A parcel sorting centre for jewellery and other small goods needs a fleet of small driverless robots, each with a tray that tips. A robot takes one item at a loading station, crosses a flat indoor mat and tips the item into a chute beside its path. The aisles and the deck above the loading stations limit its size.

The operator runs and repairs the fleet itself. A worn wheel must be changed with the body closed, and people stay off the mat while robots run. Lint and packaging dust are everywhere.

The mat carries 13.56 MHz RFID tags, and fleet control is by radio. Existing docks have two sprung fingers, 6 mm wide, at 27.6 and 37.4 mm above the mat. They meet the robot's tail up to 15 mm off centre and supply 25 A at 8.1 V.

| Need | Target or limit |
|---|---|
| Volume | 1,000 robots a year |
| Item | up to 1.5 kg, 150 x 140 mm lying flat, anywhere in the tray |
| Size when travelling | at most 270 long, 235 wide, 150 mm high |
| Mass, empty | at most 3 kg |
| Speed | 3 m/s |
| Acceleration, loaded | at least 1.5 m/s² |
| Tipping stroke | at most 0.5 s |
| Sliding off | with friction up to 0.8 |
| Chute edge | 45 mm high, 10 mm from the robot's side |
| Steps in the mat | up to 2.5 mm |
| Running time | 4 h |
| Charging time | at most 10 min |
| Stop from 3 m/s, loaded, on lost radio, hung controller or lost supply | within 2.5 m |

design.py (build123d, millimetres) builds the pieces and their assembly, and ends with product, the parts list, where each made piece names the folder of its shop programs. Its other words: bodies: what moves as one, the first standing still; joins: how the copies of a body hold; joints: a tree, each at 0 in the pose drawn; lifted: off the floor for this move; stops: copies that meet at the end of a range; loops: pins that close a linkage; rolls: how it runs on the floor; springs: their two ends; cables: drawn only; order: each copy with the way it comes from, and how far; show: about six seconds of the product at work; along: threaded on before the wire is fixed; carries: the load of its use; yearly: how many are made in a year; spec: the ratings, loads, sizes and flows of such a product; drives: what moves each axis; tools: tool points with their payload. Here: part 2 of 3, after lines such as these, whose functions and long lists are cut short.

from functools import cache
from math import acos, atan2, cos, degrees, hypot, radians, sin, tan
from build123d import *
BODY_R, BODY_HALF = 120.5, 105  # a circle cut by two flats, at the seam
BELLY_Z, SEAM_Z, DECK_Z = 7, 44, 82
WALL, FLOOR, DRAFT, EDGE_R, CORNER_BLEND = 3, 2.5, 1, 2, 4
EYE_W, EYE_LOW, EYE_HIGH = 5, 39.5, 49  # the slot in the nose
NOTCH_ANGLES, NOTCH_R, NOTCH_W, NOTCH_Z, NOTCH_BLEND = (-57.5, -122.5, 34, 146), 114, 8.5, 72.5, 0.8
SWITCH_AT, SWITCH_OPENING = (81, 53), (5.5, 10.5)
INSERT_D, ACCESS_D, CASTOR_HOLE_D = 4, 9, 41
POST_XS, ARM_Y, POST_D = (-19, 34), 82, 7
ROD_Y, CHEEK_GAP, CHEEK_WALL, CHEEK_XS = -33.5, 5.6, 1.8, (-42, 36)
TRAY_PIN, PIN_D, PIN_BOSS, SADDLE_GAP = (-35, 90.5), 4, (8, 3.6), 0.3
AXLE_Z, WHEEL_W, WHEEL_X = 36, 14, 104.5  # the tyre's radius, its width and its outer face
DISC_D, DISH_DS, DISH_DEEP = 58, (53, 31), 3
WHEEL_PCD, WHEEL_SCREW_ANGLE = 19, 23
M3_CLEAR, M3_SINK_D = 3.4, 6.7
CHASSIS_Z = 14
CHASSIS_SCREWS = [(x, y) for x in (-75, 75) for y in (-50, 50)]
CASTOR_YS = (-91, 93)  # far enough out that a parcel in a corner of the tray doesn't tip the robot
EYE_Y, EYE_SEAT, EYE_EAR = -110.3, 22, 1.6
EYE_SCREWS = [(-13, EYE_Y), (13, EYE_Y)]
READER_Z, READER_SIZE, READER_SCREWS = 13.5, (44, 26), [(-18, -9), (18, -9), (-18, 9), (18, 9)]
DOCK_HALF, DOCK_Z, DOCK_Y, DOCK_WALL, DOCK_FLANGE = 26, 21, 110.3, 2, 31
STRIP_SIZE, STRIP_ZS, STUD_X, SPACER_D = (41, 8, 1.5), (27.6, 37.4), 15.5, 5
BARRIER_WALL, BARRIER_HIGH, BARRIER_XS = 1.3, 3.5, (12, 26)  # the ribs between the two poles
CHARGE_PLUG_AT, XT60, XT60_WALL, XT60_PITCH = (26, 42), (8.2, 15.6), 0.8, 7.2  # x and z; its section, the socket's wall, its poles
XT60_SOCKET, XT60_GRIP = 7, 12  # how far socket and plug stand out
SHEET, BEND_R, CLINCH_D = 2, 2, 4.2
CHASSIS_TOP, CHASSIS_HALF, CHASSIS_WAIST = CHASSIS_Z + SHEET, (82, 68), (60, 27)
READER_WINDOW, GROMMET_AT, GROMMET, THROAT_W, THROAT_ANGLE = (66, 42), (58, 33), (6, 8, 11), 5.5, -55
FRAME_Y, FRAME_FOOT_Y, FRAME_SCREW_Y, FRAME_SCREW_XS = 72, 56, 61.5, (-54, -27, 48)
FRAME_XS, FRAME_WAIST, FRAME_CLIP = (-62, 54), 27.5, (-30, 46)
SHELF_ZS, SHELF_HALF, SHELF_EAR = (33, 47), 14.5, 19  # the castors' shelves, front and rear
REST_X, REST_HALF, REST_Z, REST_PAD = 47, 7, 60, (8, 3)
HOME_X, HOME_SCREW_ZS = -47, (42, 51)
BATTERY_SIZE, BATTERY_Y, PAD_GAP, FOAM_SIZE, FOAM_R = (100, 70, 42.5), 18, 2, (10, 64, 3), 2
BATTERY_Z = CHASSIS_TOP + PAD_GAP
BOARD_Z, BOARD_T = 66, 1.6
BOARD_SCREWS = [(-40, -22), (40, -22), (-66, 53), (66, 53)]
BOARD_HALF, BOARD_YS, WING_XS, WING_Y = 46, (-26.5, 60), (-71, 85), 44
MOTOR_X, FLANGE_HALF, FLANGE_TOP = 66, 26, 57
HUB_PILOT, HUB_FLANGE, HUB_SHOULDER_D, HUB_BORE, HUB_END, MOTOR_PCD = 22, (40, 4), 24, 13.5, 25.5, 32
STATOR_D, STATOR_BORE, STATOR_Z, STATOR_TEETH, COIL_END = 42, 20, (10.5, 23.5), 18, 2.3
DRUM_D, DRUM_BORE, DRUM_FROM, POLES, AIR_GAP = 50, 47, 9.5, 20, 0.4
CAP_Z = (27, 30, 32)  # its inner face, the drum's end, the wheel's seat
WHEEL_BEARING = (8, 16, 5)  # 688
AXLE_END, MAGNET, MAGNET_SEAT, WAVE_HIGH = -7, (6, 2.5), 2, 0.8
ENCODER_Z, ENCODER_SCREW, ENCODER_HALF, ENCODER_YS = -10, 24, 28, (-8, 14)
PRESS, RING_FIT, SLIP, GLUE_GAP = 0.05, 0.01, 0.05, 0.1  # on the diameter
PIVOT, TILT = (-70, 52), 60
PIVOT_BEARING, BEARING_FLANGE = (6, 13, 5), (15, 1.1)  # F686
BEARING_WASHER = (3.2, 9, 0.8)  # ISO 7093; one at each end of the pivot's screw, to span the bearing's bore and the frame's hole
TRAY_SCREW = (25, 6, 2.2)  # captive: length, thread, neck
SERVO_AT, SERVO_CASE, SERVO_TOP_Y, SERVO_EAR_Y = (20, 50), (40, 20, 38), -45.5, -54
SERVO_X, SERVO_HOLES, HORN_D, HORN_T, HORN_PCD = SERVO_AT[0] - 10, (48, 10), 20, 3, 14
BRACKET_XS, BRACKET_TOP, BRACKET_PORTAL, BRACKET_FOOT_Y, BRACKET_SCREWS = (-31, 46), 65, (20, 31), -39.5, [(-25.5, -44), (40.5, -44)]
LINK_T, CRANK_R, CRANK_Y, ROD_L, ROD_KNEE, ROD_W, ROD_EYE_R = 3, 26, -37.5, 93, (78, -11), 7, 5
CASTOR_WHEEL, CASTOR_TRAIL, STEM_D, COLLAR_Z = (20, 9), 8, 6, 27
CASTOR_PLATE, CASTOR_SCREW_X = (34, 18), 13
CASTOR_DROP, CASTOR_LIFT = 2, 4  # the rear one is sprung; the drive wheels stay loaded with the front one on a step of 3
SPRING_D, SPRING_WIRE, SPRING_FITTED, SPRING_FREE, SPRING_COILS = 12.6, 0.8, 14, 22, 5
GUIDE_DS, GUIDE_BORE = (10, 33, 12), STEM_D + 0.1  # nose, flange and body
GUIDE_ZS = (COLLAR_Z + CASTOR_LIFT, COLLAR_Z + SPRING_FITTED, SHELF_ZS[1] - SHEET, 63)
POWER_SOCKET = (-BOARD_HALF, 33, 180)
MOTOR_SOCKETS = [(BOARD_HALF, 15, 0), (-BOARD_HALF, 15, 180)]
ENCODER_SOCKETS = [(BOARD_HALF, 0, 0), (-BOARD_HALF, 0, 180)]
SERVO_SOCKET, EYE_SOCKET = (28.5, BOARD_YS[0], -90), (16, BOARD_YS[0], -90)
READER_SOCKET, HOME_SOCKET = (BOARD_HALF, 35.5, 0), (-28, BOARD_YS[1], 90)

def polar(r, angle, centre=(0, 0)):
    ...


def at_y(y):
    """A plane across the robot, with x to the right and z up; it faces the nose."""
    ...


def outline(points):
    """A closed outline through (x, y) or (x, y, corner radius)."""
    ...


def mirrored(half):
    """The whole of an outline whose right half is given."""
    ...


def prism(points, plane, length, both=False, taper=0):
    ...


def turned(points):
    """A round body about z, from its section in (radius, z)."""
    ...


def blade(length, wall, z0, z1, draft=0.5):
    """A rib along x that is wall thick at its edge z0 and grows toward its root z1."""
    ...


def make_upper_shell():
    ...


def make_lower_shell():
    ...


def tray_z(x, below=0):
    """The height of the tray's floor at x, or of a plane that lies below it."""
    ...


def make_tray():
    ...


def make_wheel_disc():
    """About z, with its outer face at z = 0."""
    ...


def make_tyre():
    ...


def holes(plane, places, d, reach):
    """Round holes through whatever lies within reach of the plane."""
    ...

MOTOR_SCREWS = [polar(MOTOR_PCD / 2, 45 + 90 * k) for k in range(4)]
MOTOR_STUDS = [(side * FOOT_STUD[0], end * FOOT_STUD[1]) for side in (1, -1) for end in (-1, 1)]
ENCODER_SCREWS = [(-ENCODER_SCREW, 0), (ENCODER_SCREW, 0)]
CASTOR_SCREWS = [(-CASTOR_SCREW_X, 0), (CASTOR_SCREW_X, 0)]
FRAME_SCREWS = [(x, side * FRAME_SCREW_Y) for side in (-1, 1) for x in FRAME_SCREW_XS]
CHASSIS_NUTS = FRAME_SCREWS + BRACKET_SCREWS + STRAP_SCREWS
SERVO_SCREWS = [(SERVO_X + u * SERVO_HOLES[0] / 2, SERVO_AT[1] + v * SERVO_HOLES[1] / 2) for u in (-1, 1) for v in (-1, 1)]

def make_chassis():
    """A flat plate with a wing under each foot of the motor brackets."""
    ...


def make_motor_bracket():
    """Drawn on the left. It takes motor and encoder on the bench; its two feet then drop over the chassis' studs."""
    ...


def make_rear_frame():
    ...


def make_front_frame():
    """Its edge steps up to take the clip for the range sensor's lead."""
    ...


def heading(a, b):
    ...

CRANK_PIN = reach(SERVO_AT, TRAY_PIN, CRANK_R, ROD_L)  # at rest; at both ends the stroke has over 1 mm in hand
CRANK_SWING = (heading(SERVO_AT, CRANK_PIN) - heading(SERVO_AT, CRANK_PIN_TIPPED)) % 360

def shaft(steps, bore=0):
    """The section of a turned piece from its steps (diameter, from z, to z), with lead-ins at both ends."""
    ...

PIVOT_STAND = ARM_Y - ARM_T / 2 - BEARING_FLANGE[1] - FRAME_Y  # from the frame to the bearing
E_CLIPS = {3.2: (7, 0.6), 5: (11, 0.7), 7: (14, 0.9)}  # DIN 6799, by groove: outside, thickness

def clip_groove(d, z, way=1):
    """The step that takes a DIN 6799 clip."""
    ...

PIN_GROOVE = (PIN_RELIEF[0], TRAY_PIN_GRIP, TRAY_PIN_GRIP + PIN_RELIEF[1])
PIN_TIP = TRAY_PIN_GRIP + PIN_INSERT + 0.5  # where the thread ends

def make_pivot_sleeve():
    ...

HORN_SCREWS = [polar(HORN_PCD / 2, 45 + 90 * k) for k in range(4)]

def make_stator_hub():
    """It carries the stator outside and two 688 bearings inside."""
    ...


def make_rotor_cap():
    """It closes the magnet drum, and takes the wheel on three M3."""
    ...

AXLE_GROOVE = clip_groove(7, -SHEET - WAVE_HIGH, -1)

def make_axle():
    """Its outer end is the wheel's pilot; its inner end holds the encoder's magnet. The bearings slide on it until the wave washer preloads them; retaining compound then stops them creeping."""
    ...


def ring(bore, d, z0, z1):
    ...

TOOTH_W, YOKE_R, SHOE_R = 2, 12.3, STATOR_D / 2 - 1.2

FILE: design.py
@cache
def make_stator():
    with BuildPart() as stator:
        with BuildSketch(Plane.XY.offset(STATOR_Z[0])):
            Circle(STATOR_D / 2)
            Circle(SHOE_R, mode=Mode.SUBTRACT)
            with PolarLocations(STATOR_D / 2, STATOR_TEETH, 180 / STATOR_TEETH):
                Rectangle(5, 1.4, mode=Mode.SUBTRACT)
            with PolarLocations((YOKE_R + SHOE_R) / 2, STATOR_TEETH):
                Rectangle(SHOE_R - YOKE_R + 1, TOOTH_W)
            Circle(YOKE_R)
            Circle(STATOR_BORE / 2, mode=Mode.SUBTRACT)
        extrude(amount=STATOR_Z[1] - STATOR_Z[0])
    return stator.part


@cache
def make_winding():
    """A coil on each tooth, and the ring of wire that links them."""
    stack = STATOR_Z[1] - STATOR_Z[0]
    with BuildPart() as coil:
        with BuildSketch(Plane.YZ.shift_origin((0, 0, sum(STATOR_Z) / 2)).offset(YOKE_R + 0.9)):
            SlotOverall(stack + 2 * COIL_END, TOOTH_W + 2.3, rotation=90)
            Rectangle(TOOTH_W, stack, mode=Mode.SUBTRACT)
        extrude(amount=SHOE_R - YOKE_R - 1.3)
    with BuildPart() as winding:
        add(ring(2 * YOKE_R + 1, 2 * YOKE_R + 4, STATOR_Z[0] - 1.4, STATOR_Z[0] - 0.4))
        with PolarLocations(0, STATOR_TEETH):
            add(coil.part)
    return winding.part


@cache
def make_magnet_drum():
    with BuildPart() as drum:
        add(ring(DRUM_BORE, DRUM_D, DRUM_FROM, CAP_Z[1]))
        with BuildSketch(Plane.XY.offset(STATOR_Z[0] - 0.5)):
            with PolarLocations(STATOR_D / 2 + AIR_GAP, POLES):
                Rectangle(2.3, 5.6, align=(Align.MIN, Align.CENTER))
        extrude(amount=STATOR_Z[1] - STATOR_Z[0] + 1)
    return drum.part


@cache
def inner_ring(bore, outside, width):
    return ring(bore, bore + 0.32 * (outside - bore), 0, width)


@cache
def outer_ring(bore, outside, width, flange=None):
    """With its shields."""
    inner, rim = (bore + 0.34 * (outside - bore)) / 2, outside / 2 - 1.1
    foot = [(flange[0] / 2, 0), (flange[0] / 2, flange[1]), (outside / 2, flange[1])] if flange else [(outside / 2, 0)]
    return turned([(inner, 0.3), (rim, 0.3), (rim, 0), *foot, (outside / 2, width), (rim, width), (rim, width - 0.3), (inner, width - 0.3)])


# ================================================================ castors
@cache
def make_castor_guide():
    """A self-lubricating sleeve, over five times as long as the stem is thick, so that trail and bumps can't cock it. The spring stands round its nose."""
    (nose, flange, body), (z0, z1, z2, z3) = GUIDE_DS, GUIDE_ZS
    with BuildPart() as guide:
        add(turned(shaft([(nose, z0, z1), (flange, z1, z2), (body - 2 * SLIP, z2, z3)], GUIDE_BORE)))
        add(holes(Plane.XY.offset(z1), CASTOR_SCREWS, M3_CLEAR, z2 - z1), mode=Mode.SUBTRACT)
    return guide.part


@cache
def make_castor_spring():
    return ring(SPRING_D - 2 * SPRING_WIRE, SPRING_D, 0, SPRING_FITTED)


FORK_Z = CASTOR_WHEEL[0] + 1


def swivel(steps):
    """A castor's stem from its steps, with the upper race of the swivel, and the kingpin that is riveted under the fork."""
    return [(0, FORK_Z - 0.8), (3.5, FORK_Z - 0.8), (3.5, FORK_Z - 0.05), (2.45, FORK_Z - 0.05), (2.45, FORK_Z + 3.05), (9, FORK_Z + 3.05), (9, COLLAR_Z - 1.4), (7, COLLAR_Z), (steps[0][0] / 2, COLLAR_Z), *shaft(steps)[3:]]


PLATE_Z = SHELF_ZS[0] - 2 * SHEET


@cache
def make_castor_plate():
    """The front castor's: two holes, and a pilot that enters the shelf."""
    with BuildPart() as plate:
        add(turned(swivel([(2 * STEM_D, COLLAR_Z, PLATE_Z + 1), (STEM_D, PLATE_Z + 1, SHELF_ZS[0])])))
        with BuildSketch(Plane.XY.offset(PLATE_Z)):
            SlotOverall(*CASTOR_PLATE)
            with Locations(CASTOR_SCREWS):
                Circle(M3_CLEAR / 2, mode=Mode.SUBTRACT)
        extrude(amount=SHEET)
    return plate.part


@cache
def make_castor_stem():
    """The rear castor's: plain, with a groove."""
    groove, d = clip_groove(5, GUIDE_ZS[3] + CASTOR_DROP), STEM_D - SLIP
    return turned(swivel([(d, COLLAR_Z, groove[1]), groove, (d, groove[2], groove[2] + 1.5)]))


@cache
def make_castor_fork():
    r, gap = CASTOR_WHEEL[0] / 2, CASTOR_WHEEL[1] / 2 + 0.1
    with BuildPart() as fork:
        add(ring(5, 19, FORK_Z, FORK_Z + 3))
        for x in (gap, -gap - 1.5):
            add(prism([(-6, FORK_Z + 1), (CASTOR_TRAIL - 2, r - 4, 3), (CASTOR_TRAIL + 5, r - 3, 3), (6.5, FORK_Z + 1)], Plane.YZ.offset(x), 1.5))
        add(holes(Plane.YZ, [(CASTOR_TRAIL, r)], 3, gap + 2.2))
    return fork.part


@cache
def make_castor_wheel():
    """With a shielded 683 ball bearing in each side."""
    r, half = CASTOR_WHEEL[0] / 2, CASTOR_WHEEL[1] / 2
    side = [(1.55, half), (2.1, half), (2.1, half - 0.4), (3.5, half - 0.4), (3.5, half), (r, half, 2.5)]
    return turned([*((x, -z, *rest) for x, z, *rest in side), *reversed(side)])


# ================================================================ electrics
@cache
def make_contact_carrier():
    """A flange that slides into the tub's pockets, and a bezel round the two charging strips. Ribs part the poles on both sides, and keep the terminals from turning."""
    middle, high = (DOCK_Z + SEAM_Z) / 2, SEAM_Z - DOCK_Z - 0.4
    back = Plane((0, DOCK_Y, middle), (1, 0, 0), (0, 1, 0))
    with BuildPart() as carrier:
        with BuildSketch(back):
            RectangleRounded(2 * DOCK_FLANGE, high, 0.8)
        extrude(amount=DOCK_WALL)
        with BuildSketch(back.offset(DOCK_WALL)):
            RectangleRounded(2 * DOCK_HALF, high, 0.8)
        extrude(amount=10, taper=DRAFT)
        with BuildSketch(back.offset(DOCK_WALL + 11)):
            RectangleRounded(2 * DOCK_HALF - 3.6, high - 3.2, 0.8)
        extrude(amount=-11, taper=DRAFT, mode=Mode.SUBTRACT)
        Cylinder(BODY_R - 0.4, 2 * DECK_Z, mode=Mode.INTERSECT)
        with Locations(back):
            add(blade(STRIP_SIZE[0], BARRIER_WALL, DOCK_WALL + BARRIER_HIGH, DOCK_WALL - 0.5, DRAFT))
            with Locations([(sum(BARRIER_XS) / 2, k * (STRIP_ZS[1] - STRIP_ZS[0])) for k in (-1, 0, 1)]):
                add(blade(BARRIER_XS[1] - BARRIER_XS[0], BARRIER_WALL, -BARRIER_HIGH, 0.5, DRAFT))
        for x, d in ((-STUD_X, M3_CLEAR), (STUD_X, SPACER_D + 0.3)):  # a spacer takes the terminal's clamp and current past the plastic
            add(holes(at_y(DOCK_Y), [(x, z) for z in STRIP_ZS], d, 3), mode=Mode.SUBTRACT)
    return carrier.part


@cache
def make_charging_strip():
    with BuildPart() as strip:
        with BuildSketch():
            RectangleRounded(*STRIP_SIZE[:2], 1.5)
            with Locations((-STUD_X, 0), (STUD_X, 0)):
                Circle(3 / 2, mode=Mode.SUBTRACT)  # for M3 clinch studs of the close-to-edge kind
        extrude(amount=STRIP_SIZE[2])
    return strip.part


BOARD_OUTLINE = [(-BOARD_HALF, BOARD_YS[0], 2), (BOARD_HALF, BOARD_YS[0], 2), (BOARD_HALF, WING_Y, 2), (WING_XS[1], WING_Y, 2), (WING_XS[1], BOARD_YS[1], 2),
                 (WING_XS[0], BOARD_YS[1], 2), (WING_XS[0], WING_Y, 2), (-BOARD_HALF, WING_Y, 2)]
ENCODER_OUTLINE = mirrored([(ENCODER_HALF, ENCODER_YS[0], 3), (ENCODER_HALF, ENCODER_YS[1], 3)])


def bare_board(points, screws):
    with BuildPart() as board:
        with BuildSketch():
            add(outline(points))
            with Locations(screws):
                Circle(3.2 / 2, mode=Mode.SUBTRACT)
        extrude(amount=BOARD_T)
    return board.part


@cache
def make_main_board():
    """With the holes for the pins of its XT30 and MR30 sockets, and for the switch's lugs."""
    rows = [(POWER_SOCKET, 13.1, (-2.5, 2.5)), *((at, 14.2, (-3.5, 0, 3.5)) for at in MOTOR_SOCKETS)]
    with BuildPart() as board:
        add(bare_board(BOARD_OUTLINE, BOARD_SCREWS))
        add(holes(Plane.XY, [polar(-back, way, (x, y + aside)) for (x, y, way), back, row in rows for aside in row], 1.9, BOARD_T), mode=Mode.SUBTRACT)
        add(holes(Plane.XY, [polar(4.1, way, SWITCH_AT) for way in (-90, 90)], 1.5, BOARD_T), mode=Mode.SUBTRACT)
    return board.part


@cache
def make_encoder_board():
    return bare_board(ENCODER_OUTLINE, ENCODER_SCREWS)


def block(x0, x1, y0, y1, z0, z1, r=0):
    with BuildPart() as body:
        with BuildSketch(Plane.XY.offset(z0)):
            with Locations(((x0 + x1) / 2, (y0 + y1) / 2)):
                RectangleRounded(x1 - x0, y1 - y0, r) if r else Rectangle(x1 - x0, y1 - y0)
        extrude(amount=z1 - z0)
    return body.part


GH5, GH3, GH4, GH6 = ((4.5 + 1.25 * (n - 1), 4.2, 4.1, 2.5) for n in (5, 3, 4, 6))  # JST GH: wide, high, deep, and how far the plug stands out
XT30, MR30, XH3 = (10, 5.2, 13, 8), (13.5, 5.2, 13, 8), (9.9, 6, 11.5, 2.5)


@cache
def connector(wide, high, deep, out):
    """A side-entry socket with its keyed plug in it; its mouth is at x = 0 and faces +x."""
    with BuildPart() as pair:
        add(block(-deep, 0, -wide / 2, wide / 2, 0, high))
        add(prism([(0.7 - wide / 2, 0.5), (wide / 2 - 0.7, 0.5), (wide / 2 - 0.7, high - 0.6), (1.7 - wide / 2, high - 0.6), (0.7 - wide / 2, high - 1.6)], Plane.YZ, out))
    return pair.part


@cache
def make_main_switch():
    """A slide switch with three pins at 2 mm and a tall stem. Its ribbed cap lies flush in the deck's opening, out of the parcels' way, and a fingertip slides it."""
    top, half = DECK_Z - BOARD_Z - BOARD_T, SWITCH_OPENING[0] / 2 - 0.5
    with BuildPart() as switch:
        add([block(-2.15, 2.15, -4.3, 4.3, 0, 4.4), block(-1, 1, 0, 2, 4.4, top - 2), block(-half, half, -2, 4, top - 3, top, 0.5)])
        with Locations([(0, y, top) for y in (-0.5, 1, 2.5)]):
            Box(2 * half, 0.7, 1, mode=Mode.SUBTRACT)
    return switch.part


def xt60(inset, y0, y1):
    """The section of an XT60 connector, keyed by two cut corners, from y0 to y1."""
    x, z = (size / 2 - inset for size in XT60)
    return prism(mirrored([(x - 2, -z), (x, 2 - z), (x, z)]), at_y(y1), y1 - y0)


@cache
def make_battery():
    """Three prismatic cells of 97 x 63 x 14 in a sleeve, with their board and the charging socket behind them."""
    x, y, z = BATTERY_SIZE
    with BuildPart() as pack:
        add(block(-x / 2, x / 2, -y / 2, y / 2, 0, z, 3))
        with Locations([(0, -y / 2, k * z / 3) for k in (1, 2)]):
            Box(x, 1, 0.6, mode=Mode.SUBTRACT)
        with Locations((CHARGE_PLUG_AT[0], y / 2, CHARGE_PLUG_AT[1] - BATTERY_Z)):
            add(xt60(0, 0, XT60_SOCKET))
            add(xt60(XT60_WALL, 0, XT60_SOCKET), mode=Mode.SUBTRACT)
    return pack.part


@cache
def make_charging_plug():
    """Its shoulder is at y = 0."""
    with BuildPart() as plug:
        add([xt60(XT60_WALL - PRESS / 2, 0.5 - XT60_SOCKET, 0), xt60(0, 0, XT60_GRIP)])
    return plug.part


@cache
def make_reader():
    x, y = READER_SIZE
    with BuildPart() as reader:
        add(block(-x / 2, x / 2, -y / 2, y / 2, 0, 1.2, 2))
        add([block(-13, 11, -10, 10, 1.2, 3.4, 1), block(15, x / 2, -4.5, 4.5, -3, 0)])  # shield can and socket
        add(holes(Plane.XY, READER_SCREWS, 2.4, 3), mode=Mode.SUBTRACT)
    return reader.part


@cache
def make_range_sensor():
    """It stands on two bosses of the tub and looks through the nose's slot."""
    with BuildPart() as sensor:
        add([block(EYE_SCREWS[0][0] - 3, EYE_SCREWS[1][0] + 3, EYE_Y - 4, EYE_Y + 4, EYE_SEAT, EYE_SEAT + EYE_EAR, 2), block(-5, 5, EYE_Y - 4, EYE_Y + 4, EYE_SEAT, EYE_HIGH + 2, 1.5)])
        add(holes(at_y(EYE_Y - 4), [(0, (EYE_LOW + EYE_HIGH) / 2 + dz) for dz in (-2.3, 2.3)], 4, 1.5))
        add(holes(Plane.XY.offset(EYE_SEAT), EYE_SCREWS, 2.4, 3), mode=Mode.SUBTRACT)
    return sensor.part


@cache
def make_grommet():
    bore, neck, rim = (d / 2 for d in GROMMET)
    return turned([(bore, -1.5, 0.6), (rim, -1.5, 1), (rim, 0), (neck, 0), (neck, SHEET), (rim, SHEET), (rim, SHEET + 1.5, 1), (bore, SHEET + 1.5, 0.6)])


CLIP_EYE = 2.8


@cache
def make_cable_clip():
    """It bites on the edge of a sheet, which lies at z = 0."""
    with BuildPart() as clip:
        add(block(-3, 3, -2.3, 2.3, -4, 2 * CLIP_EYE, 0.5))
        add([block(-4, 4, -SHEET / 2, SHEET / 2, -5, 0), holes(Plane.XZ, [(0, CLIP_EYE)], 2.8, 3), block(-0.8, 0.8, -3, 3, CLIP_EYE, 7)], mode=Mode.SUBTRACT)
    return clip.part


@cache
def make_home_switch():
    with BuildPart() as switch:
        add(prism(mirrored([(5.5, 0, 1), (5.5, 27, 1)]), Plane.XZ, -3))
        add(holes(Plane.XZ, [(0, z - HOME_SCREW_ZS[0] + 4) for z in HOME_SCREW_ZS], 3.2, 4), mode=Mode.SUBTRACT)
    return switch.part


@cache
def make_ring_terminal():
    """For 2.5 mm2, with its barrel bent square to the tongue."""
    with BuildPart() as terminal:
        with BuildSketch():
            with Locations((3.5, 0)):
                SlotCenterToCenter(7, 6)
            Circle(1.6, mode=Mode.SUBTRACT)
        extrude(amount=0.8)
        with Locations((7, 0)):
            add(ring(0, 5, 0.8, 9))
    return terminal.part


@cache
def make_servo_case():
    """About its output; z = 0 is the top of the case."""
    x, y, z = SERVO_CASE
    middle, ear = SERVO_X - SERVO_AT[0], SERVO_EAR_Y - SERVO_TOP_Y
    with BuildPart() as case:
        add(block(middle - x / 2, middle + x / 2, -y / 2, y / 2, -z, 0, 1.5))
        add(block(middle - 27.5, middle + 27.5, -y / 2 + 1, y / 2 - 1, ear - 2.5, ear, 2))
        add(holes(Plane.XY.offset(ear), [(u - SERVO_AT[0], v - SERVO_AT[1]) for u, v in SERVO_SCREWS], M3_CLEAR, 3), mode=Mode.SUBTRACT)
        add(turned([(0, 0), (3.03, 0), (3.03, -5), (4.05, -5), (4.05, -7.1), (0, -7.1)]), mode=Mode.SUBTRACT)
    return case.part


HORN_Z = CRANK_Y - LINK_T - SERVO_TOP_Y


@cache
def make_servo_output():
    """The 25-tooth output shaft with its disc horn: four M3 on 14."""
    with BuildPart() as horn:
        add(turned([(0, -7.05), (4, -7.05), (4, -5.05), (3, -5.05), (3, 0.2), (4.5, 0.2), (4.5, HORN_Z - HORN_T), (HORN_D / 2, HORN_Z - HORN_T), (HORN_D / 2, HORN_Z), (2.45, HORN_Z), (2.45, HORN_Z + 1.7), (2.15, HORN_Z + 2), (0, HORN_Z + 2)]))
        add(holes(Plane.XY.offset(HORN_Z), HORN_SCREWS, 3, HORN_T), mode=Mode.SUBTRACT)
    return horn.part


# ================================================================ standard parts
def driven(section, top, key, cross=False):
    """A screw from its section, with a hexagon socket or a cross recess in its head."""
    with BuildPart() as screw:
        add(turned(section))
        with BuildSketch(Plane.XY.offset(top)):
            if cross:
                Rectangle(key, key / 4)
                Rectangle(key / 4, key)
            else:
                RegularPolygon(key / 2, 6, major_radius=False)
        extrude(amount=-key / 2, mode=Mode.SUBTRACT)
    return screw.part


def shank(d, length):
    return [(0, -length), (0.38 * d, -length), (d / 2, 0.12 * d - length)]


@cache
def button_screw(length):  # ISO 7380 M3
    return driven([*shank(3, length), (1.5, 0), (2.85, 0), (2.85, 0.3), (2.1, 1.3, 2), (1.2, 1.65), (0, 1.65)], 1.65, 2)


@cache
def cap_screw(d, length):  # ISO 4762
    r = d / 2 + 1.25
    return driven([*shank(d, length), (d / 2, 0), (r, 0), (r, d, 0.3), (0, d)], d, d - 0.5)


@cache
def captive_screw(length, thread, neck):  # DIN 7964 M3, with the head of ISO 4762
    return driven([*shank(3, length), (1.5, thread - length - 0.4), (neck / 2, thread - length), (neck / 2, 0), (2.75, 0), (2.75, 3, 0.3), (0, 3)], 3, 2.5)


@cache
def sunk_screw(length):  # ISO 10642 M3
    return driven([*shank(3, length), (1.5, 1.5 - M3_SINK_D / 2), (M3_SINK_D / 2, 0), (0, 0)], 0, 2)


@cache
def pan_screw(d, length):  # ISO 7045, and its thread-forming kin
    r, high = 0.93 * d, 0.8 * d
    point = shank(d, length) if d == 3 else [(0, -length), (0.1 * d, -length), (d / 2, 0.8 * d - length)]
    return driven([*point, (d / 2, 0), (r, 0), (r, high, 0.45 * d), (0, high)], high, d, True)


@cache
def hexagon(high, bore=3, flats=5.5):
    """A nut, or a standoff."""
    with BuildPart() as body:
        with BuildSketch():
            RegularPolygon(flats / 2, 6, major_radius=False)
            Circle(bore / 2, mode=Mode.SUBTRACT)
        extrude(amount=high)
    return body.part


@cache
def lock_nut():  # ISO 10511 M3
    d, flats, body, high = 3, 5.5, 2.4, 4
    with BuildPart() as nut:
        add([hexagon(body, d, flats), turned([(d / 2, body), (0.47 * flats, body), (0.47 * flats, high, 0.6), (d / 2, high)])])
    return nut.part


@cache
def clinch_nut():
    return turned([(1.5, -0.9), (CLINCH_D / 2, -0.9), (CLINCH_D / 2, 0), (3.15, 0), (3.15, 1.5), (1.5, 1.5)])


@cache
def e_clip(groove):  # DIN 6799; it opens toward +x
    outside, thick = E_CLIPS[groove]
    with BuildPart() as clip:
        with BuildSketch():
            Circle(outside / 2)
            Circle(groove / 2, mode=Mode.SUBTRACT)
            add(outline([(0, -0.42 * groove), (outside, -0.5 * groove), (outside, 0.5 * groove), (0, 0.42 * groove)]), mode=Mode.SUBTRACT)
        extrude(amount=thick)
    return clip.part


@cache
def rest_pad():
    d, high = REST_PAD
    return turned([(0, 0), (d / 2, 0), (0.42 * d, -high), (0, -high)])


plain = cache(ring)


# ================================================================ where the copies stand
X, Y, Z = Vector(1, 0, 0), Vector(0, 1, 0), Vector(0, 0, 1)


def place(at, axis=Z, turn=0):
    """A copy at a point, with its z along the axis."""
    return Location(Plane(at, Y if abs(axis.X) else X, axis)) * Rot(0, 0, turn)


def link(at, y, angle=0):
    """A flat link whose z points to the nose, and whose x rises by the angle."""
    return place((at[0], y, at[1]), -Y, angle)


SIDES = [Rot(0, 0, angle) for angle in (0, 180)]  # left, right
MOTORS = [side * place((MOTOR_X, 0, AXLE_Z), X) for side in SIDES]
ROTORS = [motor * Rot(0, 0, WHEEL_SCREW_ANGLE) for motor in MOTORS]
WHEELS = [rotor * Pos(0, 0, WHEEL_X - MOTOR_X) for rotor in ROTORS]
ENCODERS = [motor * Pos(0, 0, ENCODER_Z - BOARD_T) for motor in MOTORS]
BEARING_ZS = (-SHEET, HUB_END - WHEEL_BEARING[2])
ENDS = (-1, 1)  # nose, tail
PIVOTS = [place((PIVOT[0], end * FRAME_Y, PIVOT[1]), end * Y) for end in ENDS]
CASTORS = [Pos(0, y) for y in CASTOR_YS]
CLIPS = [(EYE_SOCKET[0], SERVO_EAR_Y + SHEET / 2, BRACKET_TOP), (39, SERVO_EAR_Y + SHEET / 2, BRACKET_TOP), (FRAME_CLIP[0], SHEET / 2 - FRAME_Y, FRAME_CLIP[1])]
POSTS = [(x, end * ARM_Y) for end in ENDS for x in POST_XS]
PILLARS = [polar(NOTCH_R, angle) for angle in NOTCH_ANGLES]
CRANK_ANGLE, ROD_ANGLE = heading(SERVO_AT, CRANK_PIN), heading(CRANK_PIN, TRAY_PIN)
CRANK = link(SERVO_AT, CRANK_Y, CRANK_ANGLE)
FLIP = Rot(180, 0, 0)
STUDS = [(x, z) for z in STRIP_ZS for x in (-STUD_X, STUD_X)]
STRIP_Y = DOCK_Y + DOCK_WALL + STRIP_SIZE[2]
BOARD_TOP, BATTERY_TOP, BATTERY_BACK = BOARD_Z + BOARD_T, BATTERY_Z + BATTERY_SIZE[2], BATTERY_Y + BATTERY_SIZE[1] / 2


def socket(x, y, angle):
    return Location((x, y, BOARD_TOP), angle)


# ================================================================ the product
def some(name, *numbers):
    return [f"{name}-{n}" for n in numbers]


def every(name, count):
    return some(name, *range(1, count + 1))


def share(name, each, k):
    """The copies of a piece that go to unit k, if each unit takes so many."""
    return some(name, *range(each * (k - 1) + 1, each * k + 1))


def put(copies, way=None, travel=30):
    step = {"put": [copies] if isinstance(copies, str) else copies}
    return {**step, "from": list(way), "travel": travel} if way is not None else step


def group(name, *steps):
    return {"group": name, "steps": list(steps)}


def way_of(location, axis=Z):
    """Where an axis of a placed copy points."""
    return [round(v, 4) for v in (location * Pos(axis)).position - location.position]


def motor_steps(k):
    out = X if k == 1 else -X
    inner, outer = share("Wheel bearing outer ring", 2, k)
    inner_race, outer_race = share("Wheel bearing inner ring", 2, k)
    return [
        group(f"rotor {k}", put(f"Rotor cap-{k}"), put(f"Axle-{k}", -out, 45), put(f"Magnet drum-{k}", -out, 50)),
        group(f"motor {k}", put(f"Stator hub-{k}"), put([inner, inner_race], -out), put([outer, outer_race], out), put([f"Stator-{k}", f"Winding-{k}"], out), put(f"@rotor {k}", out, 50),
              put(f"Wave washer-{k}", -out), put(f"Axle clip-{k}", way_of(ROTORS[k - 1], -X)), put(f"Encoder magnet-{k}", -out)),
        group(f"encoder {k}", put(f"Encoder board-{k}"), put(f"Encoder plug-{k + 2}", out)),
        group(f"drive {k}", put(f"Motor bracket-{k}"), put(share("Encoder standoff", 2, k), out), put(f"@motor {k}", out), put(share("Motor screw", 4, k), -out), put(f"@encoder {k}", -out), put(share("Encoder screw", 2, k), -out)),
        group(f"wheel {k}", put(f"Wheel disc-{k}"), {"put": [f"Tyre-{k}"], "in_place": "poured"}),
    ]


def frame_steps(k, frame, out, *fittings):
    return [
        group(f"arm {k}", put(f"Tray arm-{k}"), put([f"Pivot bearing outer ring-{k}", f"Pivot bearing inner ring-{k}"], -out), *([put("Home magnet-1", -Y)] if k == 2 else []),
              put(share("Tray post", 2, k), Z), put(share("Tray screw", 2, k), -Z)),
        group(f"frame {k}", put(frame), put(share("Castor nut", 2, k), Z), *fittings, put(f"Rest pad-{k}", Z),
              put(f"Pivot sleeve-{k}", out), put(f"@arm {k}", out), put(f"Bearing washer-{k}", out), put(f"Pivot screw-{k}", out), put(f"Pivot washer-{k}", -out), put(f"Pivot nut-{k}", -out)),
    ]


PLUGS = ["Battery plug-1", *every("Motor plug", 2), *every("Encoder plug", 2), "Servo plug-1", "Range plug-1", "Reader plug-1", "Home plug-1", "Main switch-1"]
ORDER = [
    *motor_steps(1), *motor_steps(2),
    *frame_steps(1, "Front frame-1", -Y, put("Cable clip-3", Z)),
    *frame_steps(2, "Rear frame-1", Y, put(every("Home nut", 2), -Y), put("Home switch-1", Y), put(every("Home screw", 2), Y)),
    group("rear castor", put("Castor guide-1"), put("Castor spring-1", -Z), put(["Castor stem-1", "Castor fork-2", "Castor wheel-2"], -Z, 45), put("Castor clip-1", -X, 12)),
    group("crank", put("Crank-1"), put("Crank pin-1", Y)),
    group("rod", put("Push rod-1"), put(every("Rod bush", 2), Y)),
    group("tilt drive", put("Servo bracket-1"), put(["Servo case-1", "Servo output-1"], -Y, 40), put(every("Servo screw", 4), -Y, 45), put(every("Servo nut", 4), Y), put(every("Cable clip", 2), Z),
          put("@crank", Y), put(every("Horn screw", 4), Y), put("Rod washer-1", Y), put("@rod", Y), put("Rod clip-1", X)),
    group("chassis", put("Chassis-1"), put(every("Chassis nut", len(CHASSIS_NUTS)), -Z), put(every("Motor stud", 4), -Z), put(every("Board standoff", 4), Z, 60), put(every("Standoff screw", 4), -Z),
          put("@frame 1", Z, 70), put("@frame 2", Z, 70), put(every("Frame screw", 6), Z, 60), {"put": ["@tilt drive"], "path": [[0, 5.2, 0], [0, 0, 70]]}, put(every("Bracket screw", 2), Z, 80)),
    *(group(f"strip {k}", put(f"Charging strip-{k}"), put(share("Contact stud", 2, k), Y)) for k in (1, 2)),
    group("contacts", put("Contact carrier-1"), put("@strip 1", Y), put("@strip 2", Y), put(every("Terminal spacer", 2), -Y), put(every("Ring terminal", 2), -Y), put(every("Contact nut", 4), -Y)),
    group("strap", put("Battery strap-1"), put(every("Battery pad", 2), -Z, 50)),
    group("main board", put("Main board-1"), put(PLUGS, Z)),
    group("tray", put("Tray-1"), put(every("Tray insert", 4), -Z), put("Pin insert-1", Y, 140)),
    put("Lower shell-1"), put(every("Chassis insert", 4) + every("Pillar insert", 4), Z, 45), put(["RFID reader-1", "Range sensor-1"], Z, 45), put(every("Sensor screw", 6), Z, 45),
    put("@chassis", Z, 60), put(every("Chassis screw", 4), Z, 80),
    put("Grommet-1", Z, 80),  # once the reader's lead lies in the chassis' notch
    put("@drive 1", Z, 80), put("@drive 2", Z, 80), put(every("Motor nut", 4), Z, 80),
    put("@contacts", Z, 60), put(every("Battery stop", 2), Z, 80), put("Battery-1", Z, 80), put("@strap", Z, 80), put(every("Strap screw", 2), Z, 80),
    {"put": ["Charging plug-1"], "path": [[0, XT60_SOCKET - 0.2, 0], [0, 0, 45]]},
    put("@main board", Z, 40), put(every("Board screw", 4), Z),
    # the wave washer holds the rod upright; the tray settles on the posts' mouths, and its saddle sets the rod's eye. The four captive screws are then driven through the belly
    put("Upper shell-1", Z, 70), put(every("Shell screw", 4), Z, 45), put("@tray", Z, 40), put("Tray pin-1", -Y, 100),
    # castors and wheels go on, and come off, with the robot shut
    put(["Castor plate-1", "Castor fork-1", "Castor wheel-1"], -Z, 40), put(every("Castor screw", 2), -Z, 40), put("@rear castor", -Z, 70), put(every("Guide screw", 2), -Z, 50),
    put("@wheel 1", X), put(share("Wheel screw", 3, 1), X), put("@wheel 2", -X), put(share("Wheel screw", 3, 2), -X),
]


def made(name, material, finish, **more):
    return {name: {"folder": name.lower().replace(" ", "_"), "material": material, "finish": finish, **more}}


def unit(what, material, finish, grams, **more):
    return {"bought": what, "material": material, "finish": finish, "grams": grams, **more}


def tapped(places, z0, z1, d=3, pitch=0.5):
    return [{"male": False, "d": d, "pitch": pitch, "from": [*at, z0], "to": [*at, z1]} for at in places]


YELLOW, GREY = "#ffb62e plastic", "#4e5052 plastic"
MOTOR = "frameless outer-rotor brushless motor 50 x 13, 18 slots 20 poles, 7.2 V, 0.05 N m/A, 0.5 ohm, 3 A rated, 8 A peak"  # rated torque at 3 m/s takes 6.0 V with the bridge
SERVO = "steel-geared servo 40 x 20 x 38 with disc horn, 270:1, 7.4 V, 2.5 N m stall at 3 A, 180 deg"

CASTOR = "swivel castor with ball race, polyurethane wheel 20 x 9 on two 683ZZ ball bearings, 60 N at 4 m/s, with two-hole plate or grooved stem 6"
STANDOFF_L = BOARD_Z - CHASSIS_TOP
PIECES = {
    **made("Upper shell", "ABS", YELLOW), **made("Lower shell", "ABS", GREY), **made("Tray", "ABS", YELLOW),
    **made("Wheel disc", "aluminium 6061-T6", "#e8e8e6 anodised aluminium"), **made("Tyre", "TPU", "#45474a rubber"),
    **made("Chassis", "structural steel S355", "zinc steel"), **made("Front frame", "structural steel S355", "zinc steel"), **made("Rear frame", "structural steel S355", "zinc steel"),
    **made("Motor bracket", "structural steel S355", "zinc steel"), **made("Servo bracket", "structural steel S355", "zinc steel"),
    **made("Battery strap", "aluminium 5052-H32", "aluminium"), **made("Battery pad", "foam", "black foam"), **made("Battery stop", "PC-ABS V0", "black plastic"),
    **made("Stator hub", "aluminium 6061-T6", "aluminium"), **made("Rotor cap", "aluminium 7075-T6", "aluminium"), **made("Axle", "stainless steel 303", "stainless steel"),
    **made("Tray arm", "aluminium 6061-T6", "black anodised aluminium"), **made("Tray post", "free-cutting steel 11SMnPb30", "blackened steel"),
    **made("Pivot sleeve", "stainless steel 303", "stainless steel"), **made("Crank", "structural steel S355", "blackened steel"), **made("Push rod", "structural steel S355", "blackened steel"),
    **made("Crank pin", "stainless steel 304", "stainless steel", set=True),
    **made("Tray pin", "stainless steel 303", "stainless steel", threads=[{"male": True, "d": 3, "pitch": 0.5, "from": [0, 0, PIN_GROOVE[2]], "to": [0, 0, PIN_TIP]}]),
    **made("Castor guide", "acetal (POM)", "white plastic"), **made("Castor spring", "stainless steel 304", "stainless steel"),
    **made("Contact carrier", "PC-ABS V0", "black plastic"), **made("Charging strip", "brass C260", "nickel"),
    **made("Main board", "FR4", "green"), **made("Encoder board", "FR4", "green"),
    "Stator": unit(MOTOR, "electrical steel M270-35A", "steel", 53), "Winding": unit(MOTOR, "copper", "copper", 30), "Magnet drum": unit(MOTOR, "steel", "blackened steel", 68),
    "Servo case": unit(SERVO, "aluminium", "black plastic", 68), "Servo output": unit(SERVO, "aluminium", "aluminium", 5, threads=tapped(HORN_SCREWS, HORN_Z, HORN_Z - HORN_T)),
    "Castor plate": unit(CASTOR, "steel", "zinc steel", 15), "Castor stem": unit(CASTOR, "steel", "zinc steel", 14), "Castor fork": unit(CASTOR, "steel", "zinc steel", 10), "Castor wheel": unit(CASTOR, "TPU", "#3c3d42 rubber", 4),
    "Battery": unit("lithium titanate pack 3S 7.2 V 2.9 Ah, 10 C, with 30 A fuse, protection and balancing board, thermistor, dock-sensing charge switch and XT60 charging socket", "PVC", "#2a5fb0 plastic", 500),
    "RFID reader": unit("RFID reader module 13.56 MHz, 44 x 26, with two coils side by side on ferrite, signal strength of each, UART, 3.3 V 0.3 W", "FR4", "#1c4f9c plastic", 7),
    "Range sensor": unit("infrared range sensor 10 x 8 x 29 with foot, I2C, 3.3 V 0.06 W", "PC", "black plastic", 4),
    "Home switch": unit("Hall switch in a flange housing 27 x 11 x 3, 3.3 V 5 mA", "PA6", "black plastic", 2),
    "Main switch": unit("slide switch SS12D07, 8.6 x 4.3, SPDT, stem 10 high with ribbed cap, 12 V 0.1 A", "PA6", "#f59a10 plastic", 1),
    "Battery plug": unit("XT30 socket and plug, 15 A", "PA6", "#e0b000 plastic", 3), "Motor plug": unit("MR30 socket and plug, 3 poles, 15 A", "PA6", "#e0b000 plastic", 3),
    "Servo plug": unit("JST XH socket and plug, 3 poles, 3 A", "PA6", "white plastic", 0.8),
    **{f"{name} plug": unit(f"JST GH socket and plug, {n} poles, 1 A", "PA6", "white plastic", 0.4) for name, n in (("Encoder", 5), ("Range", 4), ("Reader", 6), ("Home", 3))},
    "Charging plug": unit("XT60 plug, 30 A", "PA6", "#e0b000 plastic", 4),
    "Ring terminal": unit("ring terminal M3 for 2.5 mm2, right-angled, 30 A", "copper", "tin", 1.2),
    "Terminal spacer": unit("spacer 3.2 x 5 x 2, tinned brass", "brass", "tin", 0.2),
    "Grommet": unit("split rubber grommet, bore 6, for a hole of 8 in sheet of 2", "rubber", "black rubber", 0.3),
    "Cable clip": unit("edge clip for sheet of 2 and a cable of 2 to 3", "PA6", "black plastic", 0.2),
    "Wheel bearing outer ring": {"bought": "BEARING 688"}, "Wheel bearing inner ring": {"bought": "BEARING 688"},
    "Pivot bearing outer ring": unit("flanged ball bearing F686ZZ, 6 x 13 x 5", "steel", "steel", 2.2), "Pivot bearing inner ring": unit("flanged ball bearing F686ZZ, 6 x 13 x 5", "steel", "steel", 0.8),
    "Wave washer": unit("wave washer 8.2 x 10.5, 1.6 high free, 0.8 fitted", "spring steel", "blackened steel", 0.1),
    "Rod washer": unit("wave washer 4.1 x 5.6, 1.1 high free, 20 N at 0.6 fitted", "spring steel", "blackened steel", 0.02),
    "Rod bush": unit("polymer sleeve bush 4 x 5.5 x 4", "PA6", "dark grey plastic", 0.1),
    "Board standoff": unit("hexagon standoff M3 x 50, female both ends", "aluminium", "aluminium", 3, threads=tapped([(0, 0)], 0, 10) + tapped([(0, 0)], STANDOFF_L, STANDOFF_L - 10)),
    "Encoder magnet": {"bought": "MAGNET 6x2.5"},  # it is magnetised across its diameter
    "Home magnet": {"bought": "MAGNET 4x6"}, "Rest pad": {"bought": "FOOT 8x3"},
    "Axle clip": {"bought": "DIN6799 7"}, "Castor clip": {"bought": "DIN6799 5"}, "Rod clip": {"bought": "DIN6799 3.2"},
    **{f"{name} washer": unit("large washer ISO 7093, 3.2 x 9 x 0.8", "steel", "zinc steel", 0.35) for name in ("Bearing", "Pivot")},
    "Chassis insert": {"bought": "INSERT M3x4"}, "Pin insert": {"bought": "INSERT M3x4"}, "Tray insert": {"bought": "INSERT M3x6"}, "Pillar insert": {"bought": "INSERT M3x6"},
    **{f"{name} nut": {"bought": "CLINCH M3"} for name in ("Chassis", "Home", "Castor")},
    **{f"{name} nut": {"bought": "ISO10511 M3"} for name in ("Pivot", "Servo", "Contact", "Motor")},
    "Encoder standoff": {"bought": "STANDOFF M3x10"}, "Motor stud": {"bought": "STUD M3x10"}, "Contact stud": {"bought": "STUD M3x10"},
    # screws in metal threads that have no lock nut take medium thread-locker, which is no piece here
    **{f"{name} screw": {"bought": "ISO7380 M3x6"} for name in ("Chassis", "Frame", "Bracket", "Castor", "Encoder", "Board", "Motor", "Horn")},
    **{f"{name} screw": {"bought": "ISO7380 M3x8"} for name in ("Standoff", "Home", "Strap", "Guide")}, "Servo screw": {"bought": "ISO7380 M3x10"},
    "Pivot screw": {"bought": "ISO4762 M3x20"}, "Sensor screw": {"bought": "TAPPING 2.2x6.5"},
    "Tray screw": unit("captive socket screw DIN 7964 M3x25, thread 6", "steel", "blackened steel", 1.3, threads=[{"male": True, "d": 3, "pitch": 0.5, "from": [0, 0, TRAY_SCREW[1] - TRAY_SCREW[0]], "to": [0, 0, -TRAY_SCREW[0]]}]),
    "Wheel screw": {"bought": "ISO10642 M3x8", "finish": "zinc steel"}, "Shell screw": {"bought": "ISO7045 M3x35", "finish": "blackened steel"},
}


def wheel_body(k):
    return [*(f"{name}-{k}" for name in ("Wheel disc", "Tyre", "Rotor cap", "Magnet drum", "Axle", "Wave washer", "Axle clip", "Encoder magnet")), *share("Wheel bearing inner ring", 2, k), *share("Wheel screw", 3, k)]


def pressed(copies, into):
    return [[copy, into, "press"] for copy in copies]


JOINS = [
    *pressed(every("Chassis insert", 4) + every("Pillar insert", 4), "Lower shell-1"), *pressed([*every("Tray insert", 4), "Pin insert-1"], "Tray-1"),
    # nuts, standoffs and studs are clinched: the sheet flows into a groove of their shank, which is drawn plain
    *pressed(every("Chassis nut", len(CHASSIS_NUTS)) + every("Motor stud", 4), "Chassis-1"), *pressed(share("Castor nut", 2, 1), "Front frame-1"), *pressed(share("Castor nut", 2, 2) + every("Home nut", 2), "Rear frame-1"),
    *(join for k in (1, 2) for join in pressed(share("Contact stud", 2, k), f"Charging strip-{k}") + pressed(share("Encoder standoff", 2, k), f"Motor bracket-{k}")),
    # the plug's sprung contacts grip in the socket
    ["Charging plug-1", "Battery-1", "press"],
    # the bushes are sold oversize, and are drawn as fitted
    *pressed(every("Rod bush", 2), "Push rod-1"),
    ["Crank pin-1", "Crank-1", "stake"], ["Home magnet-1", "Tray arm-2", "glue"],
    # the pads are self-adhesive
    ["Rest pad-1", "Front frame-1", "glue"], ["Rest pad-2", "Rear frame-1", "glue"],
    *([pad, "Battery strap-1", "glue"] for pad in every("Battery pad", 2)),
    *([plug, "Main board-1", "solder"] for plug in PLUGS),
    ["Rod clip-1", "Crank pin-1", "snap"], ["Castor clip-1", "Castor stem-1", "snap"], ["Grommet-1", "Chassis-1", "snap"],
    *([clip, "Servo bracket-1", "clamp"] for clip in every("Cable clip", 2)), ["Cable clip-3", "Front frame-1", "clamp"],
]
for k in (1, 2):
    JOINS += [
        # the bearings' seats are M7, a transition fit: shoulders and flanges locate the rings
        *pressed(share("Wheel bearing outer ring", 2, k), f"Stator hub-{k}"), [f"Axle-{k}", f"Rotor cap-{k}", "press"], [f"Pivot bearing outer ring-{k}", f"Tray arm-{k}", "press"],
        [f"Stator-{k}", f"Stator hub-{k}", "glue"], [f"Magnet drum-{k}", f"Rotor cap-{k}", "glue"], *([copy, f"Axle-{k}", "glue"] for copy in (f"Encoder magnet-{k}", *share("Wheel bearing inner ring", 2, k))),
        [f"Axle clip-{k}", f"Axle-{k}", "snap"], [f"Tyre-{k}", f"Wheel disc-{k}", "overmould"], [f"Encoder plug-{k + 2}", f"Encoder board-{k}", "solder"],
        *([post, f"Tray arm-{k}", "glue"] for post in share("Tray post", 2, k)),
    ]


def cable(d, colour, *points):
    """Each point is a place and the way that the cable runs there."""
    return {"d": d, "finish": f"{colour} rubber", "through": [["body", list(at), list(way)] for at, way in points]}


def in_clip(k):
    x, y, z = CLIPS[k - 1]
    return [((x, y + along, z + CLIP_EYE), AHEAD) for along in (2.5, -2.5)]


def plug_end(at, kind, aside=0):
    x, y, angle = at
    return (*polar(aside, angle + 90, polar(kind[3], angle, (x, y))), BOARD_TOP + kind[1] / 2), (*polar(1, angle), 0)


DOWN, AHEAD = (0, 0, -1), (0, -1, 0)
PLUG_BACK, BARREL_X, LEAD_X = BATTERY_BACK + XT60_SOCKET + XT60_GRIP, STUD_X + 7, MOTOR_X + HUB_FLANGE[1] + 1.2
CABLES = [
    # phases: down the hub's flange, clear of the drum, and into the winding
    *(cable(1.6, colour, plug_end(at, MR30, s * aside), ((s * 62, at[1] + aside, BOARD_TOP + 2.4), (s, 0, -0.1)), ((s * LEAD_X, at[1] - 5 + 0.8 * aside, 60.5), (0, -0.45, -1)),
            ((s * (LEAD_X + 0.6), 7 + 0.7 * aside, 54.5), (0.3 * s, -0.45, -1)), ((s * (MOTOR_X + STATOR_Z[0] - COIL_END), 5.4 + 0.7 * aside, 51.3), (s, -0.35, -0.8)))
      for s, at in zip((1, -1), MOTOR_SOCKETS) for colour, aside in (("blue", -3.5), ("black", 0), ("yellow", 3.5))),
    # encoders
    *(cable(2.7, "grey", plug_end(at, GH5), ((s * 58.1, 0, 60), DOWN), ((s * 58.1, 0, AXLE_Z + ENCODER_YS[1] + GH5[3]), DOWN)) for s, at in zip((1, -1), ENCODER_SOCKETS)),
    # battery to main board, plus and minus
    *(cable(2.2, colour, plug_end(POWER_SOCKET, XT30, aside), ((-62, POWER_SOCKET[1] - aside, 62.2), DOWN), ((-54, POWER_SOCKET[1] - aside, 54.2), (1, 0, 0)), ((-BATTERY_SIZE[0] / 2, POWER_SOCKET[1] - aside, 54.2), (1, 0, 0)))
      for colour, aside in (("red", -2.5), ("black", 2.5))),
    # charging strips to the plug in the battery, bowed sideways so that it can be drawn
    *(cable(3.4, colour, ((BARREL_X, DOCK_Y - 9, z), AHEAD), ((CHARGE_PLUG_AT[0] + 2, (DOCK_Y - 9 + PLUG_BACK) / 2, (z + pole) / 2), (0.15, -1, 0.45)), ((CHARGE_PLUG_AT[0], PLUG_BACK, pole), AHEAD))
      for colour, z, pole in zip(("black", "red"), STRIP_ZS, (CHARGE_PLUG_AT[1] - XT60_PITCH / 2, CHARGE_PLUG_AT[1] + XT60_PITCH / 2))),
    # servo
    cable(2.6, "black", plug_end(SERVO_SOCKET, XH3), *in_clip(2), ((39.5, -65, 58.5), DOWN), ((SERVO_X + SERVO_CASE[0] / 2, -65, 49), (-1, 0, 0))),
    # range sensor: over the servo, and under the front arm
    cable(2.2, "grey", plug_end(EYE_SOCKET, GH4), *in_clip(1), ((7.5, -64, 67.8), (-1, 0, 0)), ((-21.5, -60, 65.8), (-1, 0, 0)), ((FRAME_CLIP[0], -60, 57.3), DOWN), *in_clip(3), ((-29, -97, 40), (0.1, -1, -0.3)),
          ((-15, EYE_Y + 1, 36), (1, 0, 0)), ((-5, EYE_Y + 1, 36), (1, 0, 0))),
    # RFID reader, supply and signals: down beside the battery, through the grommet and under the chassis
    *(cable(1.9, colour, plug_end(READER_SOCKET, GH6, aside), ((57.5, READER_SOCKET[1] + aside, 61), DOWN), ((GROMMET_AT[0] + 1.4, GROMMET_AT[1] + aside, 17.8), DOWN), ((GROMMET_AT[0] - 5.6, GROMMET_AT[1] + aside, 10.8), (-1, 0, 0)),
            ((29 - aside, 18, 11.6), AHEAD), ((29 - aside, 9, 11.8), AHEAD), ((READER_SIZE[0] / 2, aside, READER_Z - 1.5), (-1, -0.2, 0))) for colour, aside in (("red", -1), ("grey", 1))),
    # home switch
    cable(1.8, "grey", plug_end(HOME_SOCKET, GH3), ((-28, 69.5, 62.7), DOWN), ((-28.5, FRAME_Y + 1, 54), (-0.05, 0.25, -1)), ((-36, FRAME_Y + 1.8, 46.5), (-1, 0, 0)), ((HOME_X + 5.5, FRAME_Y + 1.8, 46.5), (-1, 0, 0))),
]


def hinge(name, on, moves, at, axis, **more):
    return {"name": name, "type": "hinge", "on": on, "moves": moves, "at": list(at), "axis": list(axis), **more}


def across(at, y):
    return [at[0], y, at[1]]


TRACK = WHEEL_X - WHEEL_W / 2
TOP_SPEED = round(degrees(3000 / AXLE_Z))  # 3 m/s, in degrees a second
product = {
    "name": "Compact tilt-tray sorting robot",
    "yearly": 1000,
    "pieces": PIECES,
    "bodies": {
        "body": ["Lower shell-1"],
        "left wheel": wheel_body(1), "right wheel": wheel_body(2),
        "tray": ["Tray-1", "Tray pin-1", "Pin insert-1", "Home magnet-1", *every("Tray arm", 2), *every("Pivot bearing outer ring", 2), *every("Tray post", 4), *every("Tray screw", 4), *every("Tray insert", 4)],
        "crank": ["Crank-1", "Servo output-1", "Crank pin-1", "Rod washer-1", "Rod clip-1", *every("Horn screw", 4)],
        "push rod": ["Push rod-1", *every("Rod bush", 2)],
        "rear castor stem": ["Castor stem-1", "Castor clip-1"],
        "front castor fork": ["Castor fork-1"], "front castor wheel": ["Castor wheel-1"], "rear castor fork": ["Castor fork-2"], "rear castor wheel": ["Castor wheel-2"],
    },
    "joins": JOINS,
    "joints": [
        hinge("left wheel", "body", "left wheel", (TRACK, 0, AXLE_Z), X),
        hinge("right wheel", "body", "right wheel", (-TRACK, 0, AXLE_Z), X),
        hinge("tilt servo", "body", "crank", across(SERVO_AT, CRANK_Y), Y, range=[0, round(CRANK_SWING, 1)]),
        hinge("crank pin", "crank", "push rod", across(CRANK_PIN, ROD_Y), Y),
        hinge("tray tilt", "body", "tray", across(PIVOT, 0), -Y),  # 0 to TILT, as the crank swings
        # it drops below the floor's level only into a dip, or when the robot is lifted. The stem is round, and can also turn in its guide
        {"name": "castor lift", "type": "slide", "on": "body", "moves": "rear castor stem", "at": [0, CASTOR_YS[1], GUIDE_ZS[3]], "axis": list(Z), "range": [-CASTOR_DROP, CASTOR_LIFT], "lifted": True},
        hinge("front swivel", "body", "front castor fork", (0, CASTOR_YS[0], FORK_Z), Z),
        hinge("rear swivel", "rear castor stem", "rear castor fork", (0, CASTOR_YS[1], FORK_Z), Z),
        *(hinge(f"{name} castor wheel", f"{name} castor fork", f"{name} castor wheel", (0, y + CASTOR_TRAIL, CASTOR_WHEEL[0] / 2), X) for name, y in zip(("front", "rear"), CASTOR_YS)),
    ],
    "loops": [{"between": ["push rod", "tray"], "at": across(TRAY_PIN, ROD_Y), "axis": list(Y)}],
    "stops": [{"joint": "tilt servo", "at": 0, "between": ["Tray arm-1", "Rest pad-1"]},
              {"joint": "castor lift", "at": -CASTOR_DROP, "between": ["Castor clip-1", "Castor guide-1"]}, {"joint": "castor lift", "at": CASTOR_LIFT, "between": ["Castor stem-1", "Castor guide-1"]}],
    "springs": [{"copy": "Castor spring-1", "from": ["rear castor stem", [0, CASTOR_YS[1], COLLAR_Z]], "to": ["body", [0, CASTOR_YS[1], COLLAR_Z + SPRING_FITTED]]}],
    "rolls": {"along": list(-Y), "wheels": [["left wheel", "Tyre-1"], ["right wheel", "Tyre-2"], ["front castor wheel", "Castor wheel-1"], ["rear castor wheel", "Castor wheel-2"]]},
    "drives": [
        *({"joint": f"{name} wheel", "by": [f"Stator-{k}", f"Magnet drum-{k}"], "rated": 0.15, "peak": 0.4, "speed": TOP_SPEED} for name, k in (("left", 1), ("right", 2))),
        {"joint": "tilt servo", "by": ["Servo case-1", "Servo output-1"], "rated": 0.9, "peak": 2.4, "speed": 400},  # its stall at the pack's 7.2 V
    ],
    "tools": [{"on": "Tray-1", "at": [40, 0, tray_z(40)], "payload_kg": 1.5}],  # where a parcel settles, against the back
    "carries": [{"on": ["Tray-1"], "newtons": 23}],
    # Rails:   DOCK 8.1 V 25 A   charging strips -> 2.5 mm2 -> XT60 -> the pack's charge switch, which keeps the strips dead off the dock
    #          VBAT 7.2 V 13 A peak   pack -> 1 mm2 -> XT30 -> fuse F1 -> main transistors Q1 and Q2 (slide switch SW1 on their gates) -> VM
    #          +3V3 0.6 A   step-down converter U3 from VM -> controller with radio, gyro, watchdog, current trip, encoders, reader and sensors
    # Loads:   left and right motor   two bridges of six transistors each (8 A peak in the winding, which U1 holds to 5.5 A from the pack; one input and one driver
    #                                 a phase, with dead time; shunts, amplifiers, and comparator U10, which trips at 12 A) -> MR30 -> 3 x 0.5 mm2
    #          tilt servo   VM through transistor Q3, and a pulse from U1 -> JST XH -> 3 x 0.34 mm2. U1 reads its shunt, and backs off when it takes over 1.3 A
    #                       (1.1 N m) for 50 ms: under 130 N between tray and deck
    #          left and right encoder   SSI to U1 -> JST GH -> 5 x 0.14 mm2
    #          RFID reader (UART), range sensor (I2C), home switch (input)   to U1 -> JST GH -> 0.14 mm2; the two coils' signals give the sideways error at each tag
    # Stop:    the robot has no button. The bridges drive only while U1 holds RUN high; else their upper transistors short the windings, which stops the loaded
    #          robot from 3 m/s in about 2 m. RUN falls, and Q3 shuts, on the fleet's stop, if the radio falls silent, or if watchdog U2 resets a hung U1 (30 ms).
    #          When the fuse blows, the pack cuts out or the switch is off, the drivers fall to the same state, and the bulk capacitors keep it for 2 s.
    "cables": CABLES,
    "order": ORDER,
    "show": [{"move": {"roll": 300}, "seconds": 1.6}, {"move": {"tilt servo": round(CRANK_SWING, 1)}, "seconds": 1.2}, {"move": {"tilt servo": round(CRANK_SWING, 1)}, "seconds": 0.4},
             {"move": {"tilt servo": 0}, "seconds": 1.2}, {"move": {"roll": 600}, "seconds": 1.6}],
    "spec": {"size": [2 * BODY_HALF, 2 * BODY_R, 131], "grams": 2600, "volts": 7.2, "watts": 5, "run_hours": 4},
}

if __name__ == "__main__":
    assembly = Compound(children=[
        Location() * make_lower_shell(),  # Lower shell-1
        Location() * make_upper_shell(),  # Upper shell-1
        Location() * make_tray(),  # Tray-1
        *[Pos(*at, SEAM_Z) * plain(3, INSERT_D, -6, 0) for at in PILLARS],  # Pillar insert
        *[Pos(*at, NOTCH_Z) * pan_screw(3, 35) for at in PILLARS],  # Shell screw
        *[Pos(*at, CHASSIS_Z) * plain(3, INSERT_D, -4, 0) for at in CHASSIS_SCREWS],  # Chassis insert
        Location() * make_chassis(),  # Chassis-1
        *[Pos(*at, CHASSIS_TOP) * button_screw(6) for at in CHASSIS_SCREWS],  # Chassis screw
        *[Pos(*at, CHASSIS_Z) * FLIP * clinch_nut() for at in CHASSIS_NUTS],  # Chassis nut
        *[Pos(*at, CHASSIS_Z) * plain(0, 3, 0, 10) for at in MOTOR_STUDS],  # Motor stud
        *[side * make_motor_bracket() for side in SIDES],  # Motor bracket
        *[Pos(*at, CHASSIS_TOP + SHEET) * lock_nut() for at in MOTOR_STUDS],  # Motor nut
        Pos(*GROMMET_AT, CHASSIS_Z) * make_grommet(),  # Grommet-1
        *[Pos(at) * make_cable_clip() for at in CLIPS],  # Cable clip
        *[wheel * make_wheel_disc() for wheel in WHEELS],  # Wheel disc
        *[wheel * make_tyre() for wheel in WHEELS],  # Tyre
        *[wheel * Pos(*polar(WHEEL_PCD / 2, 120 * k), -DISH_DEEP) * sunk_screw(8) for wheel in WHEELS for k in range(3)],  # Wheel screw
        *[motor * make_stator_hub() for motor in MOTORS],  # Stator hub
        *[motor * make_stator() for motor in MOTORS],  # Stator
        *[motor * make_winding() for motor in MOTORS],  # Winding
        *[rotor * make_magnet_drum() for rotor in ROTORS],  # Magnet drum
        *[rotor * make_rotor_cap() for rotor in ROTORS],  # Rotor cap
        *[rotor * make_axle() for rotor in ROTORS],  # Axle
        *[motor * Pos(0, 0, z) * outer_ring(*WHEEL_BEARING) for motor in MOTORS for z in BEARING_ZS],  # Wheel bearing outer ring
        *[motor * Pos(0, 0, z) * inner_ring(*WHEEL_BEARING) for motor in MOTORS for z in BEARING_ZS],  # Wheel bearing inner ring
        *[rotor * Pos(0, 0, AXLE_GROOVE[2]) * plain(8.2, 10.5, 0, WAVE_HIGH) for rotor in ROTORS],  # Wave washer
        *[rotor * Pos(0, 0, AXLE_GROOVE[2] - E_CLIPS[7][1]) * e_clip(7) for rotor in ROTORS],  # Axle clip
        *[rotor * Pos(0, 0, AXLE_END + MAGNET_SEAT - MAGNET[1]) * plain(0, MAGNET[0], 0, MAGNET[1]) for rotor in ROTORS],  # Encoder magnet
        *[motor * Pos(*at, -SHEET) * FLIP * button_screw(6) for motor in MOTORS for at in MOTOR_SCREWS],  # Motor screw
        *[motor * Pos(*at) * FLIP * plain(3, CLINCH_D, 0, -ENCODER_Z) for motor in MOTORS for at in ENCODER_SCREWS],  # Encoder standoff
        *[encoder * make_encoder_board() for encoder in ENCODERS],  # Encoder board
        *[encoder * Pos(*at) * FLIP * button_screw(6) for encoder in ENCODERS for at in ENCODER_SCREWS],  # Encoder screw
        Location() * make_front_frame(),  # Front frame-1
        Location() * make_rear_frame(),  # Rear frame-1
        *[Pos(*at, CHASSIS_TOP + SHEET) * button_screw(6) for at in FRAME_SCREWS],  # Frame screw
        *[castor * make_castor_fork() for castor in CASTORS],  # Castor fork
        *[castor * place((0, CASTOR_TRAIL, CASTOR_WHEEL[0] / 2), X) * make_castor_wheel() for castor in CASTORS],  # Castor wheel
        *[castor * Pos(*at, z) * clinch_nut() for castor, z in zip(CASTORS, SHELF_ZS) for at in CASTOR_SCREWS],  # Castor nut
        CASTORS[0] * make_castor_plate(),  # Castor plate-1
        *[CASTORS[0] * Pos(*at, PLATE_Z) * FLIP * button_screw(6) for at in CASTOR_SCREWS],  # Castor screw
        CASTORS[1] * make_castor_stem(),  # Castor stem-1
        CASTORS[1] * make_castor_guide(),  # Castor guide-1
        *[CASTORS[1] * Pos(*at, GUIDE_ZS[1]) * FLIP * button_screw(8) for at in CASTOR_SCREWS],  # Guide screw
        CASTORS[1] * Pos(0, 0, COLLAR_Z) * make_castor_spring(),  # Castor spring-1
        CASTORS[1] * Pos(0, 0, GUIDE_ZS[3] + CASTOR_DROP) * e_clip(5),  # Castor clip-1
        *[Pos(REST_X - 1, end * ARM_Y, REST_Z) * FLIP * rest_pad() for end in ENDS],  # Rest pad
        *[pivot * make_pivot_sleeve() for pivot in PIVOTS],  # Pivot sleeve
        *[pivot * Pos(0, 0, PIVOT_STAND) * outer_ring(*PIVOT_BEARING, BEARING_FLANGE) for pivot in PIVOTS],  # Pivot bearing outer ring
        *[pivot * Pos(0, 0, PIVOT_STAND) * inner_ring(*PIVOT_BEARING) for pivot in PIVOTS],  # Pivot bearing inner ring
        *[pivot * Pos(0, 0, PIVOT_STAND + PIVOT_BEARING[2]) * plain(*BEARING_WASHER[:2], 0, BEARING_WASHER[2]) for pivot in PIVOTS],  # Bearing washer
        *[pivot * Pos(0, 0, PIVOT_STAND + PIVOT_BEARING[2] + BEARING_WASHER[2]) * cap_screw(3, 20) for pivot in PIVOTS],  # Pivot screw

        *[pivot * Pos(0, 0, -SHEET - BEARING_WASHER[2]) * plain(*BEARING_WASHER[:2], 0, BEARING_WASHER[2]) for pivot in PIVOTS],  # Pivot washer
        *[pivot * Pos(0, 0, -SHEET - BEARING_WASHER[2]) * FLIP * lock_nut() for pivot in PIVOTS],  # Pivot nut
